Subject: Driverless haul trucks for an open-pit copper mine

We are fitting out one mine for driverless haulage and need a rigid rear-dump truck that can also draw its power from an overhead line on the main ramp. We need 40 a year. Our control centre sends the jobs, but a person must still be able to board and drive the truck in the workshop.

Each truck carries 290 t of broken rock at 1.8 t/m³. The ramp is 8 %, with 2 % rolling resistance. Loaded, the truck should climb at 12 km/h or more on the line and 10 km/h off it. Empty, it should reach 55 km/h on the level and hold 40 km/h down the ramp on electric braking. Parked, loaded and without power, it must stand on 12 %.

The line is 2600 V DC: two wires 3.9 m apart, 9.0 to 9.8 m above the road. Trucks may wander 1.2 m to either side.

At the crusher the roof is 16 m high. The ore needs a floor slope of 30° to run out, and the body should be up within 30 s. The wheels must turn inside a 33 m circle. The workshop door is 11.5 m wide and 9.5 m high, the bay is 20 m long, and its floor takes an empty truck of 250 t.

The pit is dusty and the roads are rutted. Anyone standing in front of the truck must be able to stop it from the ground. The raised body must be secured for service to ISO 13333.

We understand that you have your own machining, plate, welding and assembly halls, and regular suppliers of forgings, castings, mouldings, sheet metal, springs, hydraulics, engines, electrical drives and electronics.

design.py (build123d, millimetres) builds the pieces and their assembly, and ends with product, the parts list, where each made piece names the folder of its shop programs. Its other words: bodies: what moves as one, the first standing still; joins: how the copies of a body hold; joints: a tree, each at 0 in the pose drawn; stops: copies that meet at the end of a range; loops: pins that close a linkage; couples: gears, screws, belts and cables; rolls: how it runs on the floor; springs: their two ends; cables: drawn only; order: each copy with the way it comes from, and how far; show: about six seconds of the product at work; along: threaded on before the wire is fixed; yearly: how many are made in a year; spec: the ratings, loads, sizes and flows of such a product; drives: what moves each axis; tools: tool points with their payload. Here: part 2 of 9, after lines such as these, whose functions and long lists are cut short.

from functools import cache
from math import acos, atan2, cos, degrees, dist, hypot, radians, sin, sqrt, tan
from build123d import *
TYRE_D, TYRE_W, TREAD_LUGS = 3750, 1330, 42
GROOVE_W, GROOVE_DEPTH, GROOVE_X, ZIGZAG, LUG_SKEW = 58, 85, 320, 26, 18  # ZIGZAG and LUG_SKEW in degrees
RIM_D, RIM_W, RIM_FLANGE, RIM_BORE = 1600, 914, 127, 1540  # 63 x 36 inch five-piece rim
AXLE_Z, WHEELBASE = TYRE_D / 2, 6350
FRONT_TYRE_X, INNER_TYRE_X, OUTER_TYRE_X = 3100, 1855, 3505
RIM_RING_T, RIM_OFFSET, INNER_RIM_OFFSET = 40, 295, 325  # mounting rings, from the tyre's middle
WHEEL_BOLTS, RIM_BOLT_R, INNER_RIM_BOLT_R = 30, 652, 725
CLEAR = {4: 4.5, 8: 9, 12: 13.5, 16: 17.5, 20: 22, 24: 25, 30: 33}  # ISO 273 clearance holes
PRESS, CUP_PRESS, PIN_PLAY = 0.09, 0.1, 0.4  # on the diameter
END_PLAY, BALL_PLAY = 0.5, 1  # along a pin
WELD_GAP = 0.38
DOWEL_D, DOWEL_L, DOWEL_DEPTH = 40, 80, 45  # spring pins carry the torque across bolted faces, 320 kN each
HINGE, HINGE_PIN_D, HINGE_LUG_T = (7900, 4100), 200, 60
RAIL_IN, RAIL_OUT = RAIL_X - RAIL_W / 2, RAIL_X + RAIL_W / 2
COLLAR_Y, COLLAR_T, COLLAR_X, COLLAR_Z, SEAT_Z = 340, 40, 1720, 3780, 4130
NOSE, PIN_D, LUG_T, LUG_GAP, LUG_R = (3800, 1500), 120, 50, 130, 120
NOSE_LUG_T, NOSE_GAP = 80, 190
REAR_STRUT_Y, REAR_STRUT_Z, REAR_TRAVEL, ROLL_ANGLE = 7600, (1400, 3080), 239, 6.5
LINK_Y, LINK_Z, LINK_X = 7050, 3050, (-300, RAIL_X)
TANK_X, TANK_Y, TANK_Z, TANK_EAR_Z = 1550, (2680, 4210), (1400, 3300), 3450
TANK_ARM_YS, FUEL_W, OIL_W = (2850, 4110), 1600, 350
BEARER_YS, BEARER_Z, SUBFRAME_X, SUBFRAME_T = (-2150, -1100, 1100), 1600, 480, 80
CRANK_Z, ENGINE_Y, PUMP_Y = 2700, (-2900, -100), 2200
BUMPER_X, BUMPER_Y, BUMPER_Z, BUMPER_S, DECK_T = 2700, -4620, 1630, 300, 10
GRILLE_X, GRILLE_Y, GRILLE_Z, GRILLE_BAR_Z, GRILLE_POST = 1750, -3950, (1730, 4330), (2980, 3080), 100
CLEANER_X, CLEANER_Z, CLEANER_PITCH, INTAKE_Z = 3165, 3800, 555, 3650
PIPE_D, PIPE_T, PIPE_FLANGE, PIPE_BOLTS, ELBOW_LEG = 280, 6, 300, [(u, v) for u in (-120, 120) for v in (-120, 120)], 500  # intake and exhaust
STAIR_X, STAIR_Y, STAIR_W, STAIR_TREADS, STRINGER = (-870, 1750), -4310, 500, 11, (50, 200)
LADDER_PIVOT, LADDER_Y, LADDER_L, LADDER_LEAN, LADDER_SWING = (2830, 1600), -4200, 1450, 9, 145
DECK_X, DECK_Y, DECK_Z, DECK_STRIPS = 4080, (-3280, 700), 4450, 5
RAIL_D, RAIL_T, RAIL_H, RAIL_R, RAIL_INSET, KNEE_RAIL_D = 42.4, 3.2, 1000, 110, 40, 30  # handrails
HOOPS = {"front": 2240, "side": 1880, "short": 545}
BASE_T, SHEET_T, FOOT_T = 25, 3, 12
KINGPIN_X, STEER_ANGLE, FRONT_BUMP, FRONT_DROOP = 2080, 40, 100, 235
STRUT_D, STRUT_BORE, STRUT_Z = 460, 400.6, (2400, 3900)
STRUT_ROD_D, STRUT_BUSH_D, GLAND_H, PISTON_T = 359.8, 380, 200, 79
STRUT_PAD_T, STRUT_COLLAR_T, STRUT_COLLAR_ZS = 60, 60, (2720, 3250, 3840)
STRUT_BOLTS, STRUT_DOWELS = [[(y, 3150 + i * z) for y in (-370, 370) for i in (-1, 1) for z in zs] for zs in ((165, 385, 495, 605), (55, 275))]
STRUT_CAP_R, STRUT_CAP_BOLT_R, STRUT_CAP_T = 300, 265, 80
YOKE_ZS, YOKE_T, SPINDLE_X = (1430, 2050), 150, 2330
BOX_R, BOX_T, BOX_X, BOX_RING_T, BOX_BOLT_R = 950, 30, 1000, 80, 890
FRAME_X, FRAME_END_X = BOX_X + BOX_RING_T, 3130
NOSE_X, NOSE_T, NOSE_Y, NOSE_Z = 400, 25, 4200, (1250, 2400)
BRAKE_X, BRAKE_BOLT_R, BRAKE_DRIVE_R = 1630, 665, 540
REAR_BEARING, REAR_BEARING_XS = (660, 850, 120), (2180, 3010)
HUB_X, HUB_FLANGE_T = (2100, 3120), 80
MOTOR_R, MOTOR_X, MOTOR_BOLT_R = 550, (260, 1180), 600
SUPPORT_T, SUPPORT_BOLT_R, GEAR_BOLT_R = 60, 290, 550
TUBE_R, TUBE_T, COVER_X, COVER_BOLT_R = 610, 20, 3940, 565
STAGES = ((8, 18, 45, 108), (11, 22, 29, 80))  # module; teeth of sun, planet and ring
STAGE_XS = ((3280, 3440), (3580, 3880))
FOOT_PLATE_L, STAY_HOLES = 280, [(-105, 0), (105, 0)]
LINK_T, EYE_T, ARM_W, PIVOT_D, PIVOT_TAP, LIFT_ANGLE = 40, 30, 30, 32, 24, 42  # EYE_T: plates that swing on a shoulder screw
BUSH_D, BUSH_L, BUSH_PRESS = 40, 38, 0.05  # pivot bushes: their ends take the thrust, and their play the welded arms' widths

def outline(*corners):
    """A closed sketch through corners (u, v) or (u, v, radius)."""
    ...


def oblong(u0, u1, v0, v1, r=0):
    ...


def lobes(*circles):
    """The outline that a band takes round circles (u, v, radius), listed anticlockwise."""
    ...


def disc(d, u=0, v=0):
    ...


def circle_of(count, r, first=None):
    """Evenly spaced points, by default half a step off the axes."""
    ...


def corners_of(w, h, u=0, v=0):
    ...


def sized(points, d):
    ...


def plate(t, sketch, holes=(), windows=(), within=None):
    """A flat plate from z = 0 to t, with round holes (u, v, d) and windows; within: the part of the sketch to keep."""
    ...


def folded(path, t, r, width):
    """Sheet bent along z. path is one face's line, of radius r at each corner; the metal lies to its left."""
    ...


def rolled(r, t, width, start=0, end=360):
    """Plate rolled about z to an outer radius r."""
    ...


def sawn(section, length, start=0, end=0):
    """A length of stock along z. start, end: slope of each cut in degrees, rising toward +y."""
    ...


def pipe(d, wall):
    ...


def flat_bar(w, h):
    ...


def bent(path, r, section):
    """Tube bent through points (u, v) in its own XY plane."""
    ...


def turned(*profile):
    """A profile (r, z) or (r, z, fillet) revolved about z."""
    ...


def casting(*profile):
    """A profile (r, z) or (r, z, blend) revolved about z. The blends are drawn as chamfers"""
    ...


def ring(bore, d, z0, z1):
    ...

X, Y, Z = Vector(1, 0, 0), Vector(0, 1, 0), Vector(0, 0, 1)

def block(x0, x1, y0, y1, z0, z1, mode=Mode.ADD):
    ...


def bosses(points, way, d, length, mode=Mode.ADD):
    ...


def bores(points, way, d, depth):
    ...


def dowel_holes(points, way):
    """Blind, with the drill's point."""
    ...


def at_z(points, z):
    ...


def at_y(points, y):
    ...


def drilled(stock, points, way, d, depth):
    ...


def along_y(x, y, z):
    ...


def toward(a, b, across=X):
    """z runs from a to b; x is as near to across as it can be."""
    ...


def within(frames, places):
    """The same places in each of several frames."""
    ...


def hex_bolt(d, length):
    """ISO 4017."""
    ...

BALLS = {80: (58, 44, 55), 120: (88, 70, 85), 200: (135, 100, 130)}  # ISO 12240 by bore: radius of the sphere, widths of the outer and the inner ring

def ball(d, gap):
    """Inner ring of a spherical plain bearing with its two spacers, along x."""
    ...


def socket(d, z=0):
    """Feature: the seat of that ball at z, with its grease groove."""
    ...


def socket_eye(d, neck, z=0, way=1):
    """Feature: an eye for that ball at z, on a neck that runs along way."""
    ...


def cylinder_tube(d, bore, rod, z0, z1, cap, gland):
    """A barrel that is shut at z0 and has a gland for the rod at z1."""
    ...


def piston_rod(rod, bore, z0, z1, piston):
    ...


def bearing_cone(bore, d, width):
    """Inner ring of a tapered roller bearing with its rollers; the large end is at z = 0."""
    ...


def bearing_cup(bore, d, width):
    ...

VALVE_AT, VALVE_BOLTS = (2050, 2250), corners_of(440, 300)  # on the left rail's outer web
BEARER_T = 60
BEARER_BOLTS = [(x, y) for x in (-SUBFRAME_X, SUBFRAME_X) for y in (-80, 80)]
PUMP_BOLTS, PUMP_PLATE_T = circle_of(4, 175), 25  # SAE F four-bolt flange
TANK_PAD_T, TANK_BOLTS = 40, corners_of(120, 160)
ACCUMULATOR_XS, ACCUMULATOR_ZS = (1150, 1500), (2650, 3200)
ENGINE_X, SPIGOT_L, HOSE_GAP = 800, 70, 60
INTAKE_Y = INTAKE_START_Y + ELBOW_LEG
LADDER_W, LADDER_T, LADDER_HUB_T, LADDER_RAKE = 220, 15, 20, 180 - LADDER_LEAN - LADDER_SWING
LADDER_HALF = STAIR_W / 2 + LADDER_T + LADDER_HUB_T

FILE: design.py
LADDER_HUB_BOLTS = [(u, v) for u in (-40, 40) for v in (130, 210, 290)]
LOOP_D, LOOP_R, LOOP_US, LOOP_VS, LOOP_STRUT_VS = 25, 75, (-480, -720), (110, 1470), (480, 1050)
LADDER_RAIL_PATH = [(LOOP_US[0], 781), (LOOP_US[0], LOOP_VS[1]), (LOOP_US[1], LOOP_VS[1]), (LOOP_US[1], LOOP_VS[0]), (LOOP_US[0], LOOP_VS[0]), (LOOP_US[0], 780)]
SHORT_ROD_L, LOOP_Z = HOOPS["short"] - RAIL_D, STAIR_W / 2 + LADDER_T + KNEE_RAIL_D / 2
GUARD_Y, GUARD_X, GUARD_ZS = -4560, 2150, (2000, 2620)
GUARD_END_X = GUARD_X + SHORT_ROD_L + KNEE_RAIL_D
GUARD_PATH = [(GUARD_X, BUMPER_Z), (GUARD_X, GUARD_ZS[1]), (2620, GUARD_ZS[1]), (3300, 2020), (3110, 1800), (GUARD_END_X, 2200), (GUARD_END_X, BUMPER_Z)]
SHAFT_BOLTS, ACTUATOR_BOLTS, ACTUATOR_GAP, ACTUATOR_FLANGE_T, OUTPUT_D = circle_of(8, 50), circle_of(6, 105, 0), 12, 15, 140
ACTUATOR_Z, ACTUATOR_VALVE_ANGLE = ACTUATOR_GAP + BASE_T, -30
ACTUATOR = along_y(LADDER_PIVOT[0], LADDER_Y + LADDER_HALF, LADDER_PIVOT[1])


def make_ladder_stringer():
    """The far end is cut to lie level with the ground."""
    half = LADDER_W / 2
    edge = outline((-half, -100, 95), (half, -100, 95), (half, LADDER_L - LADDER_W * tan(radians(LADDER_RAKE)), 20), (-half, LADDER_L, 20))
    return plate(LADDER_T, edge, [(0, 0, OUTPUT_D), *sized(LADDER_HUB_BOLTS, 12)])


def make_ladder_hub():
    return plate(LADDER_HUB_T, oblong(-80, 80, -80, 330, 50), [(0, 0, PIVOT_TAP), *sized(SHAFT_BOLTS + LADDER_HUB_BOLTS, CLEAR[12])])


def make_ladder_cheek():
    (x, z), end = LADDER_PIVOT, BUMPER_X + DECK_T
    edge = outline((2590, BUMPER_Z), (end, BUMPER_Z), (end, 1400), (x + 70, z - 60, 55), (x + 70, z + 60, 55), (2740, z + 80, 30), (2650, 1880, 15), (2590, 1880, 15))
    return plate(EYE_T, edge, [(x, z, BUSH_D)], [disc(44, end, BUMPER_Z)])


def make_actuator_bracket():
    x, z = LADDER_PIVOT
    edge = outline((2480, BUMPER_Z), (BUMPER_X, BUMPER_Z), (BUMPER_X, z - 140), (x + 140, z - 140, 120), (x + 140, z + 140, 120), (2600, z + 140, 30))
    return plate(BASE_T, edge, [(x, z, OUTPUT_D + 2), *[(x + u, z + v, 12) for u, v in ACTUATOR_BOLTS]])


def make_ladder_actuator():
    """z = 0 is the face of its output flange. The load-holding valve stands out on one side."""
    z = ACTUATOR_Z
    with BuildPart() as part:
        add(turned((50.05, z), (125, z), (125, z + ACTUATOR_FLANGE_T), (85, z + ACTUATOR_FLANGE_T), (85, 290), (0, 290), (0, 230.1), (60.05, 230.1), (60.05, 199.9), (50.05, 199.9)))
        with Locations(Rot(0, 0, ACTUATOR_VALVE_ANGLE)):
            block(70, 250, -35, 35, 130, 270)
            bosses([(270, 0, 110)], Z, 150, 180)
        bores(at_z(ACTUATOR_BOLTS, z), Z, CLEAR[12], ACTUATOR_FLANGE_T)
    return part.part


def make_actuator_shaft():
    stock = turned((0, 0), (OUTPUT_D / 2, 0), (OUTPUT_D / 2, ACTUATOR_Z - 1), (50, ACTUATOR_Z - 1), (50, 200), (60, 200), (60, 230), (0, 230))
    return drilled(stock, at_z(SHAFT_TAPS, 0), Z, 12, 25)


SHAFT_TAPS = circle_of(8, 50, 22.5 + LADDER_LEAN)


def make_ladder_rail():
    return bent(LADDER_RAIL_PATH, LOOP_R, disc(LOOP_D))


def make_ladder_guard():
    return bent(GUARD_PATH, LOOP_R, disc(KNEE_RAIL_D))


# ---------------------------------------------------------------- tanks
OIL_TANK_T, FUEL_TANK_T, TANK_END_T, OIL_TANK_R, FUEL_TANK_R = 6, 10, 12, 60, 100
TANK_MID = (sum(TANK_Y) / 2, sum(TANK_Z) / 2)
TANK_HALF = ((TANK_Y[1] - TANK_Y[0]) / 2 - 15, (TANK_Z[1] - TANK_Z[0]) / 2 - 15)
TANK_EAR_BOLTS = [(y + u, TANK_EAR_Z + v) for y in TANK_ARM_YS for u, v in TANK_BOLTS]
OIL_PORTS, FUEL_PORTS = [(2800, 1650, 110), (2800, 2900, 64), (2800, 3120, 40)], [(2800, 1480, 32), (2800, 2900, 32)]  # draw, returns


def tank_wrapper(t, r, width):
    w, h = TANK_HALF
    return folded([(-w, 0), (-w, -h), (w, -h), (w, 0)], t, r, width)


def make_fuel_tank_wrapper():
    return tank_wrapper(FUEL_TANK_T, FUEL_TANK_R, FUEL_W)


def make_oil_tank_wrapper():
    return tank_wrapper(OIL_TANK_T, OIL_TANK_R, OIL_W)


def tank_hanger(ports):
    return plate(TANK_END_T, oblong(*TANK_Y, TANK_Z[0], TANK_EAR_Z + 150, 40), sized(TANK_EAR_BOLTS, CLEAR[24]) + ports)


def make_oil_tank_hanger():
    return tank_hanger(OIL_PORTS)


def make_fuel_tank_hanger():
    return tank_hanger(FUEL_PORTS)


FILLER_AT, FILLER_BORE, FILLER_BOLTS = (TANK_MID[0], 3150), 50, circle_of(4, 70)


def make_tank_end_plate():
    return plate(TANK_END_T, oblong(*TANK_Y, *TANK_Z, 40), [(*FILLER_AT, FILLER_BORE)])


def make_filler_boss():
    return plate(BASE_T, disc(180), [(0, 0, FILLER_BORE), *sized(FILLER_BOLTS, 12)])


def make_filler():
    r = FILLER_BORE / 2
    return drilled(turned((r, 0), (90, 0), (90, 15), (45, 15), (45, 60), (52, 60), (52, 110), (0, 110), (0, 90), (r, 90)), at_z(FILLER_BOLTS, 0), Z, CLEAR[12], 15)


# ---------------------------------------------------------------- power module
SUBFRAME_Z = BEARER_Z + BEARER_T
SUBFRAME_Y, MOUNT_Z = (-2650, 1400), SUBFRAME_Z + SUBFRAME_T
ENGINE_FEET = [(x, y) for x in (-SUBFRAME_X, SUBFRAME_X) for y in (-2500, -2350, -550, -400)]
ALTERNATOR_FEET = [(x, y) for x in (-SUBFRAME_X, SUBFRAME_X) for y in (500, 650)]
EXHAUST_X, EXHAUST_Z, EXHAUST_Y, EXHAUST_BEND_Y = 650, 3560, -500, 1000
EXHAUST_END_X = EXHAUST_X + ELBOW_LEG
FLYWHEEL_D, FLYWHEEL_BOLTS, PUMP_DRIVE = 1120, circle_of(12, 515), (1850, 70, 60)  # the pump drive's y, flats and length


def make_subframe_rail():
    with BuildPart() as part:
        add(sawn(flat_bar(200, SUBFRAME_T), SUBFRAME_Y[1] - SUBFRAME_Y[0]))
        bores([(0, -SUBFRAME_T / 2, y - SUBFRAME_Y[0]) for x, y in ENGINE_FEET + ALTERNATOR_FEET if x > 0], Y, 24, SUBFRAME_T)
        bores([(0, -SUBFRAME_T / 2, at + y - SUBFRAME_Y[0]) for at in BEARER_YS for x, y in BEARER_BOLTS if x > 0], Y, CLEAR[24], SUBFRAME_T)
    return part.part


def make_subframe_tie():
    return sawn(flat_bar(200, SUBFRAME_T), 2 * SUBFRAME_X - 200)


def mounting_feet(points):
    """Feature: a foot for each pair of bolts; z = 0 is the crankshaft."""
    low = MOUNT_Z - CRANK_Z
    for (x, y0), (_, y1) in zip(points[::2], points[1::2]):
        block(0, x * 1.2, y0 - 60, y1 + 60, low, low + 40)
        block(0, x * 0.8, y0 - 60, y1 + 60, low, -400)
    bores(at_z(points, low), Z, CLEAR[24], 40)


FAN_Z, FAN_D, SHROUD_L = CRANK_Z + 200, 2100, 240  # two thirds of the blades run inside the shroud


def make_engine():
    y0, y1 = ENGINE_Y
    with BuildPart() as part:
        block(-420, 420, y0 + 200, y1 - 200, -420, 300)
        block(-330, 330, y0 + 300, y1 - 300, -850, -420)  # sump
        for lean in (-30, 30):
            with Locations(Rot(0, lean, 0)):
                block(-190, 190, y0 + 250, y1 - 450, 0, 800)
                for k in range(8):
                    block(-150, 150, y0 + 280 + 258 * k, y0 + 510 + 258 * k, 800, 900)
        block(-200, 200, y0 + 400, y1 - 600, 300, 1000)  # aftercooler
        bosses([(0, y1 - 200, 0)], Y, FLYWHEEL_D, 200)  # flywheel housing
        bores(at_y(FLYWHEEL_BOLTS, y1), -Y, 16, 40)
        bosses([(0, y0 + 50, 0)], Y, 560, 150)  # damper
        bosses([(0, y0, FAN_Z - CRANK_Z)], Y, 380, 250)  # fan drive
        with Locations(toward((0, y0, FAN_Z - CRANK_Z), (0, GRILLE_Y, FAN_Z - CRANK_Z))):
            add(turned((0, 0), (150, 0), (150, 200), (320, 200), (320, 360), (0, 360)))
            with Locations(*[Rot(0, 0, 45 * k) * Pos(FAN_D / 4 + 135, 0, 280) * Rot(25, 0, 0) for k in range(8)]):
                Box(FAN_D / 2 - 300, 300, 12)
        for i in (-1, 1):
            bosses([(i * 190, INTAKE_Y, INTAKE_Z - CRANK_Z)], i * X, PIPE_D, ENGINE_X - 190)
            bosses([(i * (ENGINE_X - SPIGOT_L - 180), INTAKE_Y, INTAKE_Z - CRANK_Z - 40)], i * X, 440, 180)  # turbocharger
            bores([(i * ENGINE_X, INTAKE_Y, INTAKE_Z - CRANK_Z)], -i * X, PIPE_D - 2 * PIPE_T, 150)
            bosses([(i * EXHAUST_X, -1830, EXHAUST_Z - CRANK_Z)], Y, PIPE_D, 1290)
            with Locations((i * EXHAUST_X, EXHAUST_Y - 25, EXHAUST_Z - CRANK_Z)):
                Box(PIPE_FLANGE, 50, PIPE_FLANGE)
            bores([(i * EXHAUST_X, EXHAUST_Y, EXHAUST_Z - CRANK_Z)], -Y, PIPE_D - 2 * PIPE_T, 200)
            bores([(i * EXHAUST_X + u, EXHAUST_Y, EXHAUST_Z - CRANK_Z + v) for u, v in PIPE_BOLTS], -Y, 16, 40)
            bosses([(i * 480, y, -250) for y in (-1900, -1700, -1500)], Z, 140, 380)  # filters
        mounting_feet(ENGINE_FEET)
    return part.part


def make_alternator():
    """Its rotor bolts to the flywheel by a flex plate inside the housing."""
    y0, (y, flats, length) = ENGINE_Y[1], PUMP_DRIVE
    with BuildPart() as part:
        with Locations(along_y(0, 0, 0)):
            add(turned((0, y0), (FLYWHEEL_D / 2, y0), (FLYWHEEL_D / 2, y0 + 30), (470, y0 + 30), (470, y0 + 150), (620, y0 + 350), (620, 1350), (480, 1450), (480, 1500), (590, 1500), (590, y), (0, y)))
        with BuildSketch(Plane(along_y(0, y, 0))):
            RegularPolygon(flats / 2, 6, major_radius=False)  # the pump's spline
        extrude(amount=length)
        bores(at_y(FLYWHEEL_BOLTS, y0), Y, CLEAR[16], 30)
        block(-250, 250, 750, 1150, 500, 720)  # terminal box
        bosses([(0, 1600, -480)], Y, 320, 300)  # blower outlet
        mounting_feet(ALTERNATOR_FEET)
    return part.part


def make_exhaust_pipe():
    return sawn(pipe(PIPE_D, PIPE_T), EXHAUST_BEND_Y - EXHAUST_Y - BASE_T, 0, 45)


@cache
def make_elbow_leg():
    return sawn(pipe(PIPE_D, PIPE_T), ELBOW_LEG, 0, 45)


@cache
def make_pipe_flange():
    return plate(BASE_T, oblong(*[i * PIPE_FLANGE / 2 for i in (-1, 1, -1, 1)], 30), [(0, 0, PIPE_D - 2 * PIPE_T), *sized(PIPE_BOLTS, CLEAR[16])])


# The silencers lie behind the deck and blow out sideways, over the tyres.
SILENCER_D, SILENCER_X, SILENCER_Z, RISER_X, OUTLET_X = 480, (1280, 2980), 4520, 1450, 3900
SILENCER_FOOT_Z, SILENCER_FOOT_XS, SILENCER_PLATE_Y = 4240, (1900, 2750), DECK_Y[1] + FOOT_PLATE_L / 2
SILENCER_BOLTS = [(x, SILENCER_PLATE_Y + u) for x in SILENCER_FOOT_XS for u, _ in STAY_HOLES]
SILENCER_TAPS = [(x, i * (y - EXHAUST_BEND_Y)) for x, y in SILENCER_BOLTS for i in (1, -1)]  # it fits either side
SILENCER_INLET_X = EXHAUST_END_X + BASE_T


def make_silencer():
    """Its inlet has a flange and a bellows; y = 0 is its middle."""
    bore = PIPE_D - 2 * PIPE_T
    with BuildPart() as part:
        bosses([(SILENCER_X[0], 0, SILENCER_Z)], X, SILENCER_D, SILENCER_X[1] - SILENCER_X[0])
        bosses([(SILENCER_X[1], 0, SILENCER_Z)], X, PIPE_D, OUTLET_X - SILENCER_X[1])
        bosses([(RISER_X, 0, EXHAUST_Z - 155)], Z, PIPE_D + 20, SILENCER_Z - EXHAUST_Z + 155)
        bosses([(SILENCER_INLET_X, 0, EXHAUST_Z)], X, PIPE_D, RISER_X - SILENCER_INLET_X)
        bosses([(SILENCER_INLET_X + 45 + 20 * k, 0, EXHAUST_Z) for k in range(4)], X, PIPE_FLANGE, 10)
        block(SILENCER_INLET_X, SILENCER_INLET_X + 30, -PIPE_FLANGE / 2, PIPE_FLANGE / 2, EXHAUST_Z - PIPE_FLANGE / 2, EXHAUST_Z + PIPE_FLANGE / 2)
        for x in SILENCER_FOOT_XS:
            block(x - 40, x + 40, -290, 290, SILENCER_FOOT_Z, SILENCER_FOOT_Z + 45)
            block(x - 40, x + 40, -160, 160, SILENCER_FOOT_Z, SILENCER_Z - 160)
        bores([(SILENCER_INLET_X, 0, EXHAUST_Z)], X, bore, RISER_X - SILENCER_INLET_X)
        bores([(RISER_X, 0, EXHAUST_Z - 149)], Z, bore + 20, SILENCER_Z - EXHAUST_Z + 149)
        bores([(SILENCER_X[0] + 6, 0, SILENCER_Z)], X, SILENCER_D - 60, SILENCER_X[1] - SILENCER_X[0] - 12)
        bores([(OUTLET_X, 0, SILENCER_Z)], -X, bore, OUTLET_X - SILENCER_X[1] + 6)
        bores([(SILENCER_INLET_X, u, EXHAUST_Z + v) for u, v in PIPE_BOLTS], X, 16, 30)
        bores(at_z(SILENCER_TAPS, SILENCER_FOOT_Z), Z, 16, 35)
    return part.part


def make_radiator():
    height = 2620
    with BuildPart() as part:
        block(-1600, 1600, -200, 200, 0, height)
        for x in (-1190, -400, 400, 1190):
            block(x - 360, x + 360, -200, -170, 200, height - 200, Mode.SUBTRACT)
        bosses([(0, 200, FAN_Z - BUMPER_Z)], Y, FAN_D + 80, SHROUD_L)
        bores([(0, 200, FAN_Z - BUMPER_Z)], Y, FAN_D + 50, SHROUD_L)
        bores(at_z(corners_of(2700, 240), 0), Z, 16, 35)
    return part.part


def make_pumps():
    """The flange bears on z = 0; the shaft's coupling slides over the alternator's spline."""
    y, flats, length = PUMP_DRIVE
    tip = y + 5 - PUMP_Y
    with BuildPart() as part:
        block(-160, 160, -160, 160, 0, 30)
        add(turned((0, tip), (60, tip), (60, -240), (40, -240), (40, -25), (88.9, -25), (88.9, 0), (110, 0), (110, 140), (0, 140)))
        with BuildSketch(Plane.XY.offset(tip)):
            RegularPolygon(flats / 2 + 0.2, 6, major_radius=False)
        extrude(amount=length, mode=Mode.SUBTRACT)
        block(-150, 150, -130, 130, 140, 520)
        bosses([(0, 0, 520)], Z, 250, 330)
        bores(at_z(PUMP_BOLTS, 0), Z, CLEAR[24], 30)
    return part.part


def make_valve_block():
    with BuildPart() as part:
        block(-250, 250, -180, 180, 0, 20)
        block(-180, 180, -170, 170, 20, 200)
        bosses(at_z(corners_of(180, 170), 200), Z, 70, 70)
        bores(at_z(VALVE_BOLTS, 0), Z, CLEAR[16], 20)
    return part.part


def make_accumulators():
    """The clamps bear on y = 0."""
    with BuildPart() as part:
        with Locations(*[(x, 150, 0) for x in ACCUMULATOR_XS]):
            add(turned((0, 2400), (25, 2400), (25, 2450), (85, 2450), (115, 2480), (115, 3370), (85, 3400), (25, 3400), (25, 3440), (0, 3440)))
        for z in ACCUMULATOR_ZS:
            block(RAIL_OUT + 30, COLLAR_X - 30, 0, 20, z - 50, z + 50)
            for x in ACCUMULATOR_XS:
                block(x - 60, x + 60, 20, 80, z - 50, z + 50)
        bores([(x, 0, z) for x in (ACCUMULATOR_XS[0] - 150, sum(ACCUMULATOR_XS) / 2, ACCUMULATOR_XS[1] + 150) for z in ACCUMULATOR_ZS], Y, CLEAR[16], 20)
    return part.part


# ================================================================ tyres and rims; z runs along the axle
def tyre_half(h):
    """Outside of the casing from the bead to the tread's shoulder, on the side h."""
    r, w, seat = TYRE_D / 2, TYRE_W / 2, RIM_D / 2
    bead = [(seat, RIM_W / 2), (seat + RIM_FLANGE + 5, RIM_W / 2), (seat + RIM_FLANGE + 5, w - 75)]
    bands = [(1030, w - 75), (1240, w), (1580, w), (1810, w - 50)]  # the sidewall in flat and conical bands
    return [(radius, h * z) for radius, z in bead + bands + [(r, w - 125)]]


@cache
def make_tyre():
    """Four rows of deep blocks."""
    r, seat, step = TYRE_D / 2, RIM_D / 2, 360 / TREAD_LUGS
    air = lambda h: [(r - 190, h * 400), (seat, h * 400)]
    half_pitch = r * radians(step) / 2
    swing = half_pitch * tan(radians(ZIGZAG)) / 2
    steps = [Rot(0, 0, step * k) for k in range(TREAD_LUGS)]
    with BuildPart() as part:
        add(turned(*tyre_half(-1), *tyre_half(1)[::-1], *air(1)[::-1], *air(-1)))
        for z in (-GROOVE_X, GROOVE_X):
            add(ring(2 * (r - GROOVE_DEPTH - 5), TYRE_D + 20, z - GROOVE_W / 2, z + GROOVE_W / 2), mode=Mode.SUBTRACT)
        with Locations(*within(steps, [Rot(0, 0, i * step / 4) * Pos(r, 0, 0) * Rot(i * ZIGZAG, 0, 0) for i in (-1, 1)])):  # the zigzag in the middle
            Box(2 * GROOVE_DEPTH, half_pitch + 40, GROOVE_W - 10, mode=Mode.SUBTRACT)
        with Locations(*within(steps, [Rot(0, 0, (1 + i) * step / 4) * Pos(r, 0, i * swing) * Rot(LUG_SKEW, 0, 0) * Pos(0, 0, i * 150) for i in (-1, 1)])):  # between the middle blocks
            Box(2 * GROOVE_DEPTH - 10, GROOVE_W, 300, mode=Mode.SUBTRACT)
        with Locations(*within(steps, [Rot(0, 0, (1 + i / 2) * step / 2) * Pos(r, 0, i * (GROOVE_X + 200)) * Rot(0, -i * 18, 0) for i in (-1, 1)])):  # between the shoulder blocks, deeper outward
            Box(2 * GROOVE_DEPTH + 110, GROOVE_W + 14, 440, mode=Mode.SUBTRACT)
    return part.part


def rim(offset, bore, bolt_r):
    """Base, flanges, bead seat band and lock ring, with the mounting ring at offset."""
    seat, w, inside = RIM_D / 2, RIM_W / 2, RIM_BORE / 2
    flange = lambda h: [(inside, h * (w + 80)), (seat + 25, h * (w + 80)), (seat + 25, h * (w + 50)), (seat + 80, h * (w + 50)), (seat + RIM_FLANGE - 15, h * (w + 105)), (seat + RIM_FLANGE, h * (w + 105)), (seat + RIM_FLANGE, h * w), (seat, h * w)]
    web = [(inside, offset + RIM_RING_T), (bore / 2, offset + RIM_RING_T), (bore / 2, offset), (inside, offset)]
    return drilled(turned(*flange(-1), *flange(1)[::-1], *web), at_z(circle_of(WHEEL_BOLTS, bolt_r), offset), Z, CLEAR[30], RIM_RING_T)


RIM_PILOT = 2 * TUBE_R + 10
TUBE_BOLTS = circle_of(3, RIM_BOLT_R, 0)


@cache
def make_rim():
    return drilled(rim(RIM_OFFSET, RIM_PILOT, RIM_BOLT_R), at_z(TUBE_BOLTS, RIM_OFFSET), Z, 50, RIM_RING_T)


def make_inner_rim():
    return rim(INNER_RIM_OFFSET, 1390, INNER_RIM_BOLT_R)


# ================================================================ wet brakes
BRAKE_BOLTS, BRAKE_DRIVE_BOLTS = circle_of(8, BRAKE_BOLT_R), circle_of(8, BRAKE_DRIVE_R)
DISC_PACKS, PACK_PITCH = 2, 102  # the discs are drawn in packs
BRAKE_DOWELS, BRAKE_DRIVE_DOWELS, BRAKE_FLANGE_T = circle_of(4, BRAKE_BOLT_R, 0), circle_of(4, BRAKE_DRIVE_R, 0), 40


@cache
def make_brake_housing():
    fixed = [p for k in range(DISC_PACKS + 1) for p in ((590, 340 - PACK_PITCH * k), (470, 340 - PACK_PITCH * k), (470, 326 - PACK_PITCH * k), (590, 326 - PACK_PITCH * k))]
    stock = turned((470, 0), (700, 0), (700, BRAKE_FLANGE_T), (622, BRAKE_FLANGE_T), (622, 400), (455, 400), (455, 360), (590, 360), *fixed, (590, 110), (470, 110))
    stock = drilled(stock, at_z(BRAKE_DOWELS, 0), Z, DOWEL_D, BRAKE_FLANGE_T)
    return drilled(stock, at_z(BRAKE_BOLTS, 0), Z, CLEAR[24], BRAKE_FLANGE_T)


def brake_discs(length):
    """The turning discs on their hub, whose flange at z = length bolts to the wheel hub."""
    discs = [p for k in range(DISC_PACKS) for p in ((454.8, 137 + PACK_PITCH * k), (580, 137 + PACK_PITCH * k), (580, 223 + PACK_PITCH * k), (454.8, 223 + PACK_PITCH * k))]
    stock = turned((420, 120), (454.8, 120), *discs, (454.8, length - 60), (580, length - 60), (580, length), (420, length))
    stock = drilled(stock, at_z(BRAKE_DRIVE_DOWELS, length), -Z, DOWEL_D, DOWEL_DEPTH)
    return drilled(stock, at_z(BRAKE_DRIVE_BOLTS, length), -Z, 24, 60)


FRONT_HUB_X = FRONT_TYRE_X + RIM_OFFSET - HUB_FLANGE_T
SPINDLE_FLANGE_T = 80
FRONT_BRAKE_X = SPINDLE_X + SPINDLE_FLANGE_T


def make_rear_brake_discs():
    return brake_discs(HUB_X[0] - BRAKE_X)


def make_front_brake_discs():
    return brake_discs(FRONT_HUB_X - FRONT_BRAKE_X)


# ================================================================ rear axle box
BOX_BOLTS = circle_of(40, BOX_BOLT_R)
HATCH_ANGLE, HATCH_W, DUCT_ANGLE, DUCT_W = 24, 520, 28, 700
HATCH_BOLTS = [(a, z) for a in (-HATCH_ANGLE - 4, HATCH_ANGLE + 4) for z in (-250, 250)]
NOSE_PORT_X, NOSE_PORT_ZS = 260, (2080, 2170, 2260, 2005, 1940)  # three phases, speed pickup, parking brake
NOSE_PORTS = [(0, 2150, 284)] + [(i * NOSE_PORT_X, z, 48) for i in (-1, 1) for z in NOSE_PORT_ZS]
NOSE_FRONT_T, NOSE_SHELF_ZS, BOX_RIB_T = 40, (1280, 1860), 50


def sector(r0, r1, a0, a1, z0, z1):
    """Feature: a window through a shell."""
    with BuildPart() as window:
        with BuildSketch(Plane.XZ.rotated((0, 0, a0))):
            add(oblong(r0, r1, z0, z1))
        revolve(axis=Axis.Z, revolution_arc=a1 - a0)
    add(window.part, mode=Mode.SUBTRACT)


def radial_bores(d, r, depth):
    for a, z in HATCH_BOLTS:
        out = Vector(cos(radians(a)), sin(radians(a)))
        bores([out * (r + 1) + Z * (BOX_X + z)], -out, d, depth + 2)


def make_front_box_shell():
    with BuildPart() as part:
        add(rolled(BOX_R, BOX_T, 2 * BOX_X, 90, 270))
        sector(BOX_R - 50, BOX_R + 10, 180 - DUCT_ANGLE, 180 + DUCT_ANGLE, BOX_X - DUCT_W / 2, BOX_X + DUCT_W / 2)
    return part.part


def make_rear_box_shell():
    with BuildPart() as part:
        add(rolled(BOX_R, BOX_T, 2 * BOX_X, -90, 90))
        sector(BOX_R - 50, BOX_R + 10, -HATCH_ANGLE, HATCH_ANGLE, BOX_X - HATCH_W / 2, BOX_X + HATCH_W / 2)
        radial_bores(16, BOX_R, BOX_T)
    return part.part


def make_hatch_screen():
    with BuildPart() as part:
        add(rolled(BOX_R + 6, 6, HATCH_W + 100, -HATCH_ANGLE - 7, HATCH_ANGLE + 7).moved(Pos(0, 0, BOX_X - HATCH_W / 2 - 50)))
        for k in range(8):
            sector(BOX_R - 10, BOX_R + 20, -19 + 5 * k, -16 + 5 * k, BOX_X - 220, BOX_X + 220)
        radial_bores(CLEAR[16], BOX_R + 6, 6)
    return part.part


def make_box_ring():
    return plate(BOX_RING_T, disc(2 * BOX_R), [(0, 0, 1300), *sized(BOX_BOLTS, 30)])


def make_box_rib():
    """Spreads a strut's load round the shell."""
    return plate(BOX_RIB_T, disc(2 * (BOX_R - BOX_T)), [(0, 0, 1320)])


# Blown air fills the box, enters each motor at its outer end, and leaves by its inner end into the hood and through the screen.
HOOD_HALF, HOOD_X, HOOD_R = 600, 270, 300
HOOD_BACK = sqrt((BOX_R - BOX_T) ** 2 - HOOD_HALF**2)
HOOD_PATH = [(HOOD_BACK, HOOD_HALF), (-HOOD_HALF, HOOD_HALF), (-HOOD_HALF, -HOOD_HALF), (HOOD_BACK, -HOOD_HALF)]
HOOD_PORTS = [(i * x, z) for i in (-1, 1) for x, z in ((190, 0), (25, -175))]  # speed pickups, parking brakes


def make_air_hood():
    return drilled(folded(HOOD_PATH, SHEET_T, HOOD_R, 2 * HOOD_X), [(-HOOD_HALF, z, HOOD_X + x) for x, z in HOOD_PORTS], X, 24, SHEET_T)


def make_hood_side():
    edge = outline((BOX_R, HOOD_HALF), *[(*p, HOOD_R) for p in HOOD_PATH[1:3]], (BOX_R, -HOOD_HALF))
    return plate(SHEET_T, edge, [(0, 0, 2 * MOTOR_R + 10)], within=disc(2 * (BOX_R - BOX_T)))


def on_box(angle, r=BOX_R):
    """(y, z) round the axle; 0 is behind it, 90 above."""
    return WHEELBASE + r * cos(radians(angle)), AXLE_Z + r * sin(radians(angle))


BOX_SEAT = (WHEELBASE, AXLE_Z, 2 * BOX_R + WELD_GAP)
NOSE_ROOF, KEEL_REACH = ((NOSE_Y, NOSE_Z[1]), on_box(118, BOX_R + 0.05)), hypot(WHEELBASE - NOSE_Y, AXLE_Z - NOSE_Z[0])
KEEL_ANGLE = 180 + degrees(atan2(AXLE_Z - NOSE_Z[0], WHEELBASE - NOSE_Y) + acos((KEEL_REACH**2 + (BOX_R + 0.05) ** 2 - dist(*NOSE_ROOF) ** 2) / (2 * KEEL_REACH * (BOX_R + 0.05))))
NOSE_KEEL = ((NOSE_Y, NOSE_Z[0]), on_box(KEEL_ANGLE, BOX_R + 0.05))  # as long as the roof


def make_nose_side():
    return plate(NOSE_T, outline(NOSE_KEEL[0], NOSE_KEEL[1], (WHEELBASE - 300, AXLE_Z), NOSE_ROOF[1], NOSE_ROOF[0]), [BOX_SEAT])


@cache
def make_nose_plate():
    return plate(NOSE_T, oblong(-NOSE_X - NOSE_T, NOSE_X + NOSE_T, 0, dist(*NOSE_ROOF)))


def make_nose_front():
    return plate(NOSE_FRONT_T, oblong(-NOSE_X - NOSE_T, NOSE_X + NOSE_T, *NOSE_Z), NOSE_PORTS)


def make_nose_shelf():
    """Leads the eye's pull into the sides."""
    return plate(NOSE_FRONT_T, oblong(-NOSE_X, NOSE_X, NOSE_Y, NOSE_Y + 450))


NOSE_RING_D, NOSE_EYE_T = 320, BALLS[HINGE_PIN_D][1]


def make_nose_eye():
    root = NOSE_Y - NOSE_FRONT_T
    return plate(NOSE_EYE_T, lobes((*NOSE, 250), (root, NOSE_Z[0] + 10, 0), (root, 1950, 0)), [(*NOSE, NOSE_RING_D)])


def make_nose_bearing_ring():
    with BuildPart() as part:
        bosses([(-NOSE_EYE_T / 2, 0, 0)], X, NOSE_RING_D + PRESS, NOSE_EYE_T)
        socket(HINGE_PIN_D)
    return part.part


def make_nose_ball():
    return ball(HINGE_PIN_D, NOSE_GAP)


SLING_PIN, SLING_PIN_D = (7830, 1340), 70  # the lower end of the sling that holds the raised body


def make_strut_foot_lug():
    y, z = REAR_STRUT_Y, REAR_STRUT_Z[0]
    edge = lobes((*SLING_PIN, 80), (y, z, LUG_R), (*on_box(-14), 0), (*on_box(-25, 700), 0), (*on_box(-55), 0))
    return plate(LUG_T, edge, [(y, z, PIN_D), (*SLING_PIN, SLING_PIN_D), BOX_SEAT])


LINK_POST_X, LINK_POST_T = -560, 60
LINK_POST_ANGLE = degrees(atan2(LINK_Z - AXLE_Z, LINK_Y - WHEELBASE))


def make_link_post():
    return plate(LINK_POST_T, outline(on_box(80, 900), (LINK_Y - 150, LINK_Z + 130, 40), (LINK_Y + 170, LINK_Z + 130, 40), on_box(18), on_box(45, 700)), [BOX_SEAT])


def make_link_gusset():
    """Stands on the shell, behind the post and in line with the link."""
    return plate(LUG_T, outline((BOX_R, LINK_POST_X), (1400, LINK_POST_X), (1400, LINK_POST_X - 30), (BOX_R + 30, -BOX_X), (BOX_R, -BOX_X)))


def make_link_axle_lug():
    root = LINK_POST_X + LINK_POST_T
    return plate(LUG_T, lobes((LINK_X[0], LINK_Z, LUG_R), (root, LINK_Z + LUG_R, 0), (root, LINK_Z - 260, 0)), [(LINK_X[0], LINK_Z, PIN_D)])


ROD_END_NECK = 230


def rod_end(d, shank):
    with BuildPart() as part:
        socket_eye(d, ROD_END_NECK)
        bosses([(0, 0, ROD_END_NECK - 30)], Z, shank, 30)
    return part.part


@cache
def make_link_end():
    return rod_end(PIN_D, 160)


@cache
def make_link_ball():
    return ball(PIN_D, LUG_GAP)


def make_link_tube():
    return sawn(pipe(140, 20), LINK_X[1] - LINK_X[0] - 2 * ROD_END_NECK)


REAR_STRUT_L = REAR_STRUT_Z[1] - REAR_STRUT_Z[0]


def make_rear_strut_barrel():
    """It hangs from its eye, at z = 0."""
    with BuildPart() as part:
        socket_eye(PIN_D, 260)
        add(cylinder_tube(420, 360, 320, 230, 1100, 291, 200))
    return part.part


def make_rear_strut_rod():
    with BuildPart() as part:
        socket_eye(PIN_D, 260, REAR_STRUT_L, -1)
        add(piston_rod(320, 360, 521 + REAR_TRAVEL / 2, REAR_STRUT_L - 230, 140))
    return part.part


@cache
def make_rear_strut_ball():
    return ball(PIN_D, LUG_GAP)


# ================================================================ wheel drive, with z from the truck's middle
# The castings are too large for the lathe, so their seats and faces are ground from 0.35 of stock, where a vertical lathe would take 5
BOX_FLANGE_T, MOTOR_FLANGE_T, SEAL_R, TAP_DEPTH = 80, 40, 375, 62
MOTOR_BOLTS, SUPPORT_BOLTS, GEAR_BOLTS = circle_of(6, MOTOR_BOLT_R), circle_of(10, SUPPORT_BOLT_R), circle_of(12, GEAR_BOLT_R)
COVER_BOLTS, CARRIER_BOLTS = circle_of(12, COVER_BOLT_R), circle_of(4, 345, 0)
SUPPORT_DOWELS, GEAR_DOWELS, COVER_DOWELS = circle_of(10, SUPPORT_BOLT_R, 0), circle_of(6, GEAR_BOLT_R, 0), circle_of(6, COVER_BOLT_R, 0)
SHAFT_SEAL, OIL_PLUG_AT, BRAKE_PLATE_X = (170, 15), (330, 330), BRAKE_X - 70
REAR_SEAT_R, REAR_CUP_R = (REAR_BEARING[0] + PRESS) / 2, (REAR_BEARING[1] - CUP_PRESS) / 2

WHEEL_FRAME = [
    (560, FRAME_X), (BOX_R, FRAME_X), (BOX_R, FRAME_X + BOX_FLANGE_T), (780, FRAME_X + BOX_FLANGE_T, 15), (410, BRAKE_PLATE_X, 15), (705, BRAKE_PLATE_X), (705, BRAKE_X), (SEAL_R - 7, BRAKE_X, 15),
    (SEAL_R - 7, HUB_X[0] - 20), (SEAL_R, HUB_X[0] - 10), (SEAL_R, REAR_BEARING_XS[0]), (REAR_SEAT_R, REAR_BEARING_XS[0]), (REAR_SEAT_R, 2310), (322, 2340), (322, 2970), (REAR_SEAT_R, 3000), (REAR_SEAT_R, FRAME_END_X),
    (248, FRAME_END_X), (255, 2250), (290, 2080), (300, BRAKE_PLATE_X), (665, FRAME_X + BOX_FLANGE_T, 15), (560, FRAME_X + 70)]


def make_wheel_frame():
    with BuildPart() as part:
        add(casting(*WHEEL_FRAME))
        bores(at_z(BOX_BOLTS, FRAME_X), Z, CLEAR[30], BOX_FLANGE_T)
        bores(at_z(MOTOR_BOLTS, FRAME_X), Z, 24, TAP_DEPTH)
        bores(at_z(BRAKE_BOLTS, BRAKE_X), -Z, 24, BRAKE_X - BRAKE_PLATE_X)
        bores(at_z(BRAKE_DOWELS, BRAKE_X), -Z, DOWEL_D, BRAKE_X - BRAKE_PLATE_X)
        dowel_holes(at_z(SUPPORT_DOWELS, FRAME_END_X), -Z)
        bores(at_z(SUPPORT_BOLTS, FRAME_END_X), -Z, 24, TAP_DEPTH)
    return part.part


CUP_SHOULDERS = (REAR_BEARING_XS[0] + REAR_BEARING[2], REAR_BEARING_XS[1])
REAR_HUB = [
    (REAR_CUP_R, HUB_X[0]), (765, HUB_X[0]), (765, HUB_X[0] + HUB_FLANGE_T), (490, HUB_X[0] + HUB_FLANGE_T, 15), (480, HUB_X[1] - HUB_FLANGE_T, 15), (688, HUB_X[1] - HUB_FLANGE_T), (688, HUB_X[1]),
    (REAR_CUP_R, HUB_X[1]), (REAR_CUP_R, CUP_SHOULDERS[1]), (395, CUP_SHOULDERS[1]), (395, CUP_SHOULDERS[0]), (REAR_CUP_R, CUP_SHOULDERS[0])]


def make_rear_hub():
    with BuildPart() as part:
        add(casting(*REAR_HUB))
        bores(at_z(circle_of(WHEEL_BOLTS, INNER_RIM_BOLT_R), HUB_X[0]), Z, 30, HUB_FLANGE_T)
        bores(at_z(BRAKE_DRIVE_DOWELS, HUB_X[0]), Z, DOWEL_D, HUB_FLANGE_T)
        bores(at_z(BRAKE_DRIVE_BOLTS, HUB_X[0]), Z, CLEAR[24], HUB_FLANGE_T)
        bores(at_z(circle_of(WHEEL_BOLTS, RIM_BOLT_R), HUB_X[1]), -Z, 30, HUB_FLANGE_T)
        bores(at_z(TUBE_BOLTS, HUB_X[1]), -Z, 24, HUB_FLANGE_T)
    return part.part


@cache
def make_rear_bearing_cone():
    return bearing_cone(*REAR_BEARING)


@cache
def make_rear_bearing_cup():
    return bearing_cup(*REAR_BEARING)


def make_rear_face_seal():
    return ring(2 * SEAL_R + 0.4, REAR_BEARING[1], 0, 60)


def make_ring_gear_support():
    """It also holds the outer cone, which is set with shims."""
    return plate(SUPPORT_T, disc(1170), [(0, 0, SHAFT_SEAL[0]), *sized(SUPPORT_BOLTS, CLEAR[24]), *sized(GEAR_BOLTS, 24), *sized(SUPPORT_DOWELS + GEAR_DOWELS, DOWEL_D)])


def make_shaft_seal():
    """Keeps the gear oil out of the motor."""
    r, (d, width) = SHAFT_D / 2, SHAFT_SEAL
    return turned((r + 4, 0), (d / 2 + 0.1, 0), (d / 2 + 0.1, width), (d / 2 - 3, width), (d / 2 - 3, 3), (r + 6, 3), (r + 3, width - 2), (r - 0.3, width - 4))


@cache
def make_oil_plug():
    return hex_bolt(16, 18)


TUBE_FLANGE_T = OUTER_TYRE_X - RIM_OFFSET - RIM_RING_T - HUB_X[1]
TUBE_X = (HUB_X[1] + TUBE_FLANGE_T, COVER_X - 50)
COVER_T, DRIVE_SQUARE = 80, 560


def make_torque_tube_flange():
    return plate(TUBE_FLANGE_T, disc(1376), [(0, 0, 2 * (TUBE_R - TUBE_T)), *sized(circle_of(WHEEL_BOLTS, RIM_BOLT_R), CLEAR[30]), *sized(TUBE_BOLTS, CLEAR[24])])


def make_torque_tube():
    return rolled(TUBE_R, TUBE_T, TUBE_X[1] - TUBE_X[0])


def make_torque_tube_end():
    return plate(COVER_X - TUBE_X[1], disc(2 * TUBE_R), [(0, 0, 1050), *sized(COVER_BOLTS, 24), *sized(COVER_DOWELS, DOWEL_D)])


def make_drive_cover():
    """The square window takes the second carrier's torque. The pins' holes are blind, so that no oil passes."""
    half = DRIVE_SQUARE / 2 + 0.5
    with BuildPart() as part:
        add(plate(COVER_T, disc(2 * TUBE_R), [*sized(COVER_BOLTS + CARRIER_BOLTS, CLEAR[24]), (*OIL_PLUG_AT, 16)], [oblong(-half, half, -half, half, 40)]))
        dowel_holes(at_z(COVER_DOWELS, 0), Z)
    return part.part


GEAR_X = FRAME_END_X + SUPPORT_T
SHAFT_X, SHAFT_D, SHAFT_FLATS = 1200, 130, 110
ORBITS = [m * (sun + planet) / 2 for m, sun, planet, _ in STAGES]
PLANET_PIN_D, MESH_PLAY = 170, 0.2


def make_ring_gear():
    """Gears are drawn at their pitch circles"""
    first, second = [(m * teeth + MESH_PLAY) / 2 for m, _, _, teeth in STAGES]
    stock = turned((first + 20, GEAR_X), (585, GEAR_X), (585, GEAR_X + 40), (518, GEAR_X + 40), (518, 3900), (second, 3900), (second, 3560), (first, 3460), (first, 3260), (first + 20, 3260))
    stock = drilled(stock, at_z(GEAR_DOWELS, GEAR_X), Z, DOWEL_D, 40)
    return drilled(stock, at_z(GEAR_BOLTS, GEAR_X), Z, CLEAR[24], 40)


def make_sun_shaft():
    m, teeth = STAGES[0][:2]
    with BuildPart() as part:
        bosses([(0, 0, SHAFT_X + 100)], Z, SHAFT_D, STAGE_XS[0][0] - SHAFT_X - 100)
        bosses([(0, 0, STAGE_XS[0][0])], Z, m * teeth - MESH_PLAY, STAGE_XS[0][1] - STAGE_XS[0][0])
        with BuildSketch(Plane.XY.offset(SHAFT_X)):
            RegularPolygon(SHAFT_FLATS / 2, 6, major_radius=False)  # the spline
        extrude(amount=100)
    return part.part


def carrier(stage, bore):
    """Feature: two cheeks, three planet pins and three posts."""
    (x0, x1), r = STAGE_XS[stage], ORBITS[stage]
    add(ring(bore, 820, x0 - 45, x0 - 0.5))
    bosses([(0, 0, x1 + 0.5)], Z, 820, 45)
    bosses(at_z(circle_of(3, r, 0), x0 - 1), Z, PLANET_PIN_D - 0.1, x1 - x0 + 2)
    bosses(at_z(circle_of(3, 320, 60), x0 - 1), Z, 160, x1 - x0 + 2)


def make_first_carrier():
    m, teeth = STAGES[1][:2]
    with BuildPart() as part:
        carrier(0, 150)
        bosses([(0, 0, STAGE_XS[0][1] + 40)], Z, m * teeth - MESH_PLAY, STAGE_XS[1][1] - STAGE_XS[0][1] - 40)  # the second sun
    return part.part


def make_second_carrier():
    with BuildPart() as part:
        carrier(1, 243)
        bosses([(0, 0, STAGE_XS[1][1] + 40)], Z, 820, COVER_X - STAGE_XS[1][1] - 40)
        with BuildSketch(Plane.XY.offset(COVER_X)):
            RectangleRounded(DRIVE_SQUARE, DRIVE_SQUARE, 42)
        extrude(amount=COVER_T + 10)
        bores(at_z(CARRIER_BOLTS, COVER_X), -Z, 24, 55)
    return part.part


def make_first_planet():
    return ring(PLANET_PIN_D, STAGES[0][0] * STAGES[0][2] - MESH_PLAY, *STAGE_XS[0])


def make_second_planet():
    return ring(PLANET_PIN_D, STAGES[1][0] * STAGES[1][2] - MESH_PLAY, *STAGE_XS[1])


CORE_X, ROTOR_R, MOTOR_SHAFT_D, MOTOR_BEARING_D = (450, 1000), 320, 170, 310
MOTOR_BEARING_XS, DISC_X, DISC_T = (MOTOR_X[0], MOTOR_X[1] - 60), 170, 25
CALIPER_BOLTS, DISC_BOLTS, PICKUP_AT, DISC_FLANGE_T = [(400, -110), (400, 110)], circle_of(8, 115), (-338, 0), 50
CALIPER_TAPS = CALIPER_BOLTS + [(-v, u) for u, v in CALIPER_BOLTS]
TERMINAL_X = (400, 760)


def make_motor_frame():
    x0, x1 = MOTOR_X
    with BuildPart() as part:
        add(turned((MOTOR_BEARING_D / 2, x0), (MOTOR_R, x0), (MOTOR_R, FRAME_X - MOTOR_FLANGE_T), (640, FRAME_X - MOTOR_FLANGE_T), (640, FRAME_X), (MOTOR_R, FRAME_X), (MOTOR_R, x1), (MOTOR_BEARING_D / 2, x1),
                   (MOTOR_BEARING_D / 2, x1 - 60), (220, x1 - 40), (515, x1 - 40), (515, x0 + 50), (220, x0 + 50), (MOTOR_BEARING_D / 2, x0 + 60)))
        add([ring(MOTOR_SHAFT_D + 0.06, MOTOR_BEARING_D, x, x + 60) for x in MOTOR_BEARING_XS])  # roller bearings
        block(-MOTOR_R - 70, -MOTOR_R + 25, -150, 150, *TERMINAL_X)
        bores(at_z(MOTOR_BOLTS, FRAME_X), -Z, CLEAR[24], MOTOR_FLANGE_T)
        bores(at_z(circle_of(4, 400), x0), Z, 130, 60)  # air outlets
        for k in range(6):
            sector(500, MOTOR_R + 5, 60 * k, 60 * k + 45, CORE_X[1] + 2, FRAME_X - MOTOR_FLANGE_T - 2)  # air inlets
        bores(at_z(CALIPER_TAPS, x0), Z, 16, 40)
        bores(at_z([PICKUP_AT], x0), Z, 12, 20)
    return part.part


def make_motor_stator():
    x0, x1 = CORE_X
    return turned((ROTOR_R + 2, x0), (345, x0), (345, x0 - 125), (450, x0 - 125), (450, x0), (515, x0), (515, x1), (450, x1), (450, x1 + 125), (345, x1 + 125), (345, x1), (ROTOR_R + 2, x1))


def make_motor_rotor():
    (x0, x1), r = CORE_X, MOTOR_SHAFT_D / 2
    a, b = MOTOR_BEARING_XS[0] + 60.2, MOTOR_BEARING_XS[1] - 0.2
    face, back = DISC_X + DISC_T, DISC_X + DISC_T + DISC_FLANGE_T
    with BuildPart() as part:
        add(turned((0, face), (160, face), (160, back), (r, back), (r, a), (105, a), (105, x0), (240, x0), (240, x0 - 50), (300, x0 - 50), (300, x0), (ROTOR_R, x0), (ROTOR_R, x1), (300, x1), (300, x1 + 50), (240, x1 + 50), (240, x1), (105, x1), (105, b), (r, b), (r, SHAFT_X + 95), (0, SHAFT_X + 95)))
        with BuildSketch(Plane.XY.offset(SHAFT_X)):
            RegularPolygon(SHAFT_FLATS / 2 + 0.1, 6, major_radius=False)
        extrude(amount=100, mode=Mode.SUBTRACT)
        bores(at_z(DISC_BOLTS, face), Z, 30, DISC_FLANGE_T)
    return part.part


def make_parking_disc():
    """The pickup counts the notches in its rim."""
    with BuildPart() as part:
        with BuildSketch():
            Circle(345)
            with PolarLocations(345, 36):
                Circle(14, mode=Mode.SUBTRACT)
            with Locations(*DISC_BOLTS):
                Circle(CLEAR[30] / 2, mode=Mode.SUBTRACT)
        extrude(amount=DISC_T)
    return part.part


def make_parking_caliper():
    with BuildPart() as part:
        block(230, 440, -75, 75, 110, MOTOR_X[0])
        block(360, 440, -140, 140, MOTOR_X[0] - 25, MOTOR_X[0])
        block(220, 352, -80, 80, DISC_X - 1.5, DISC_X + DISC_T + 1.5, Mode.SUBTRACT)
        bores(at_z(CALIPER_BOLTS, MOTOR_X[0]), -Z, CLEAR[16], 25)
    return part.part


def make_speed_pickup():
    reach = MOTOR_X[0] - DISC_X - DISC_T - 2
    return turned((0, -15), (6, -15), (6, 0), (16, 0), (16, 35), (9, 35), (9, reach), (0, reach))


# ================================================================ front strut, knuckle and hub
STRUT_PLATE_X = COLLAR_X + STRUT_PAD_T
STRUT_PLATE_T = 60
PISTON_BOLTS, PISTON_DOWELS, ARM_BOLTS = circle_of(4, 95), circle_of(4, 95, 0), circle_of(4, 105)
PISTON_D, BUMP_RING_H, BUSH_FLANGE_T, CAP_SEAL, CAP_SEAL_ROOM = 380, 21, 15, 7, 5.5
PISTON_SHOULDER_D, STRUT_ROD_PLAY = 390, 0.4  # the sleeve and the bump ring stand out beyond the piston and hold its bush between them
DAMPING_GAP = 4  # degrees
GLAND_TOP = STRUT_Z[0] + GLAND_H + BUSH_FLANGE_T
ROD_TOP = STRUT_Z[1] - FRONT_BUMP - PISTON_T - BUMP_RING_H
SPACER_H = ROD_TOP - FRONT_DROOP - GLAND_TOP


def make_strut_housing():
    return sawn(pipe(STRUT_D, (STRUT_D - STRUT_BORE) / 2), STRUT_Z[1] - STRUT_Z[0] - CAP_SEAL_ROOM)


def make_strut_plate():
    return plate(STRUT_PLATE_T, oblong(-430, 430, STRUT_Z[0] + 60, STRUT_Z[1], 40), sized(STRUT_BOLTS, CLEAR[30]) + sized(STRUT_DOWELS, DOWEL_D))


@cache
def make_strut_collar():
    """The top collar's tapped holes take the cap's bolts; the others' take lifting eyes."""
    back = STRUT_PLATE_X + STRUT_PLATE_T - KINGPIN_X
    return plate(STRUT_COLLAR_T, lobes((0, 0, STRUT_CAP_R), (back - 70, 320, 0), (back - 70, -320, 0)), [(0, 0, STRUT_D + WELD_GAP), *sized(STRUT_CAP_BOLTS, 30)], within=oblong(back, 400, -400, 400))


STRUT_CAP_BOLTS = [p for p in circle_of(12, STRUT_CAP_BOLT_R) if p[0] > -200]


def make_strut_cap():
    return plate(STRUT_CAP_T, disc(2 * STRUT_CAP_R), [(0, 0, 24), *sized(STRUT_CAP_BOLTS, CLEAR[30])], within=oblong(-290, 400, -400, 400))


def make_cap_seal():
    """Lies on the housing's end inside the top collar, squeezed by a fifth."""
    return ring(STRUT_D - 2 * CAP_SEAL, STRUT_D, 0, CAP_SEAL)


def make_strut_sensor():
    return turned((0, -30), (12, -30), (12, 0), (24, 0), (24, 60), (14, 60), (14, 90), (0, 90))


def make_strut_gland():
    return plate(GLAND_H, disc(STRUT_BORE - 0.1), [(0, 0, STRUT_BUSH_D)])


def make_strut_bush():
    """The oil's pressure seats its flange on the gland."""
    bore, r, top = (STRUT_ROD_D + STRUT_ROD_PLAY) / 2, (STRUT_BUSH_D + PRESS) / 2, GLAND_H + BUSH_FLANGE_T
    return turned((bore, 0), (r, 0), (r, GLAND_H), (198, GLAND_H), (198, top), (bore, top))


def make_strut_rod():
    length = ROD_TOP - YOKE_ZS[0]
    with BuildPart() as part:
        add(sawn(disc(STRUT_ROD_D), length))
        bores(at_z(ARM_BOLTS, 0), Z, 24, TAP_DEPTH)
        bores(at_z(PISTON_BOLTS, length), -Z, 24, TAP_DEPTH)
        dowel_holes(at_z(PISTON_DOWELS, length), -Z)
    return part.part


def make_strut_piston():
    """Its ground faces set the width of the bush's groove."""
    return plate(PISTON_T, disc(PISTON_D), sized(PISTON_BOLTS, CLEAR[24]) + sized(PISTON_DOWELS, DOWEL_D))


def make_piston_bush():
    """One of two half shells. Oil that passes the gaps between their ends damps the strut."""
    r, half = (STRUT_BORE - 0.2) / 2, (180 - DAMPING_GAP) / 2
    return rolled(r, r - PISTON_D / 2, PISTON_T - END_PLAY, -half, half)


def make_bump_ring():
    """Meets the cap at the end of the strut's compression."""
    return sawn(pipe(PISTON_SHOULDER_D, 20), BUMP_RING_H)


def make_rebound_sleeve():
    """Ends the strut's extension."""
    return sawn(pipe(PISTON_SHOULDER_D, 12), SPACER_H)


def make_knuckle_yoke():
    reach = SPINDLE_X - KINGPIN_X
    return plate(YOKE_T, lobes((0, 0, 260), (reach + 20, -340, 0), (reach + 20, 340, 0)), [(0, 0, STRUT_ROD_D - PRESS)], within=oblong(-300, reach, -400, 400))
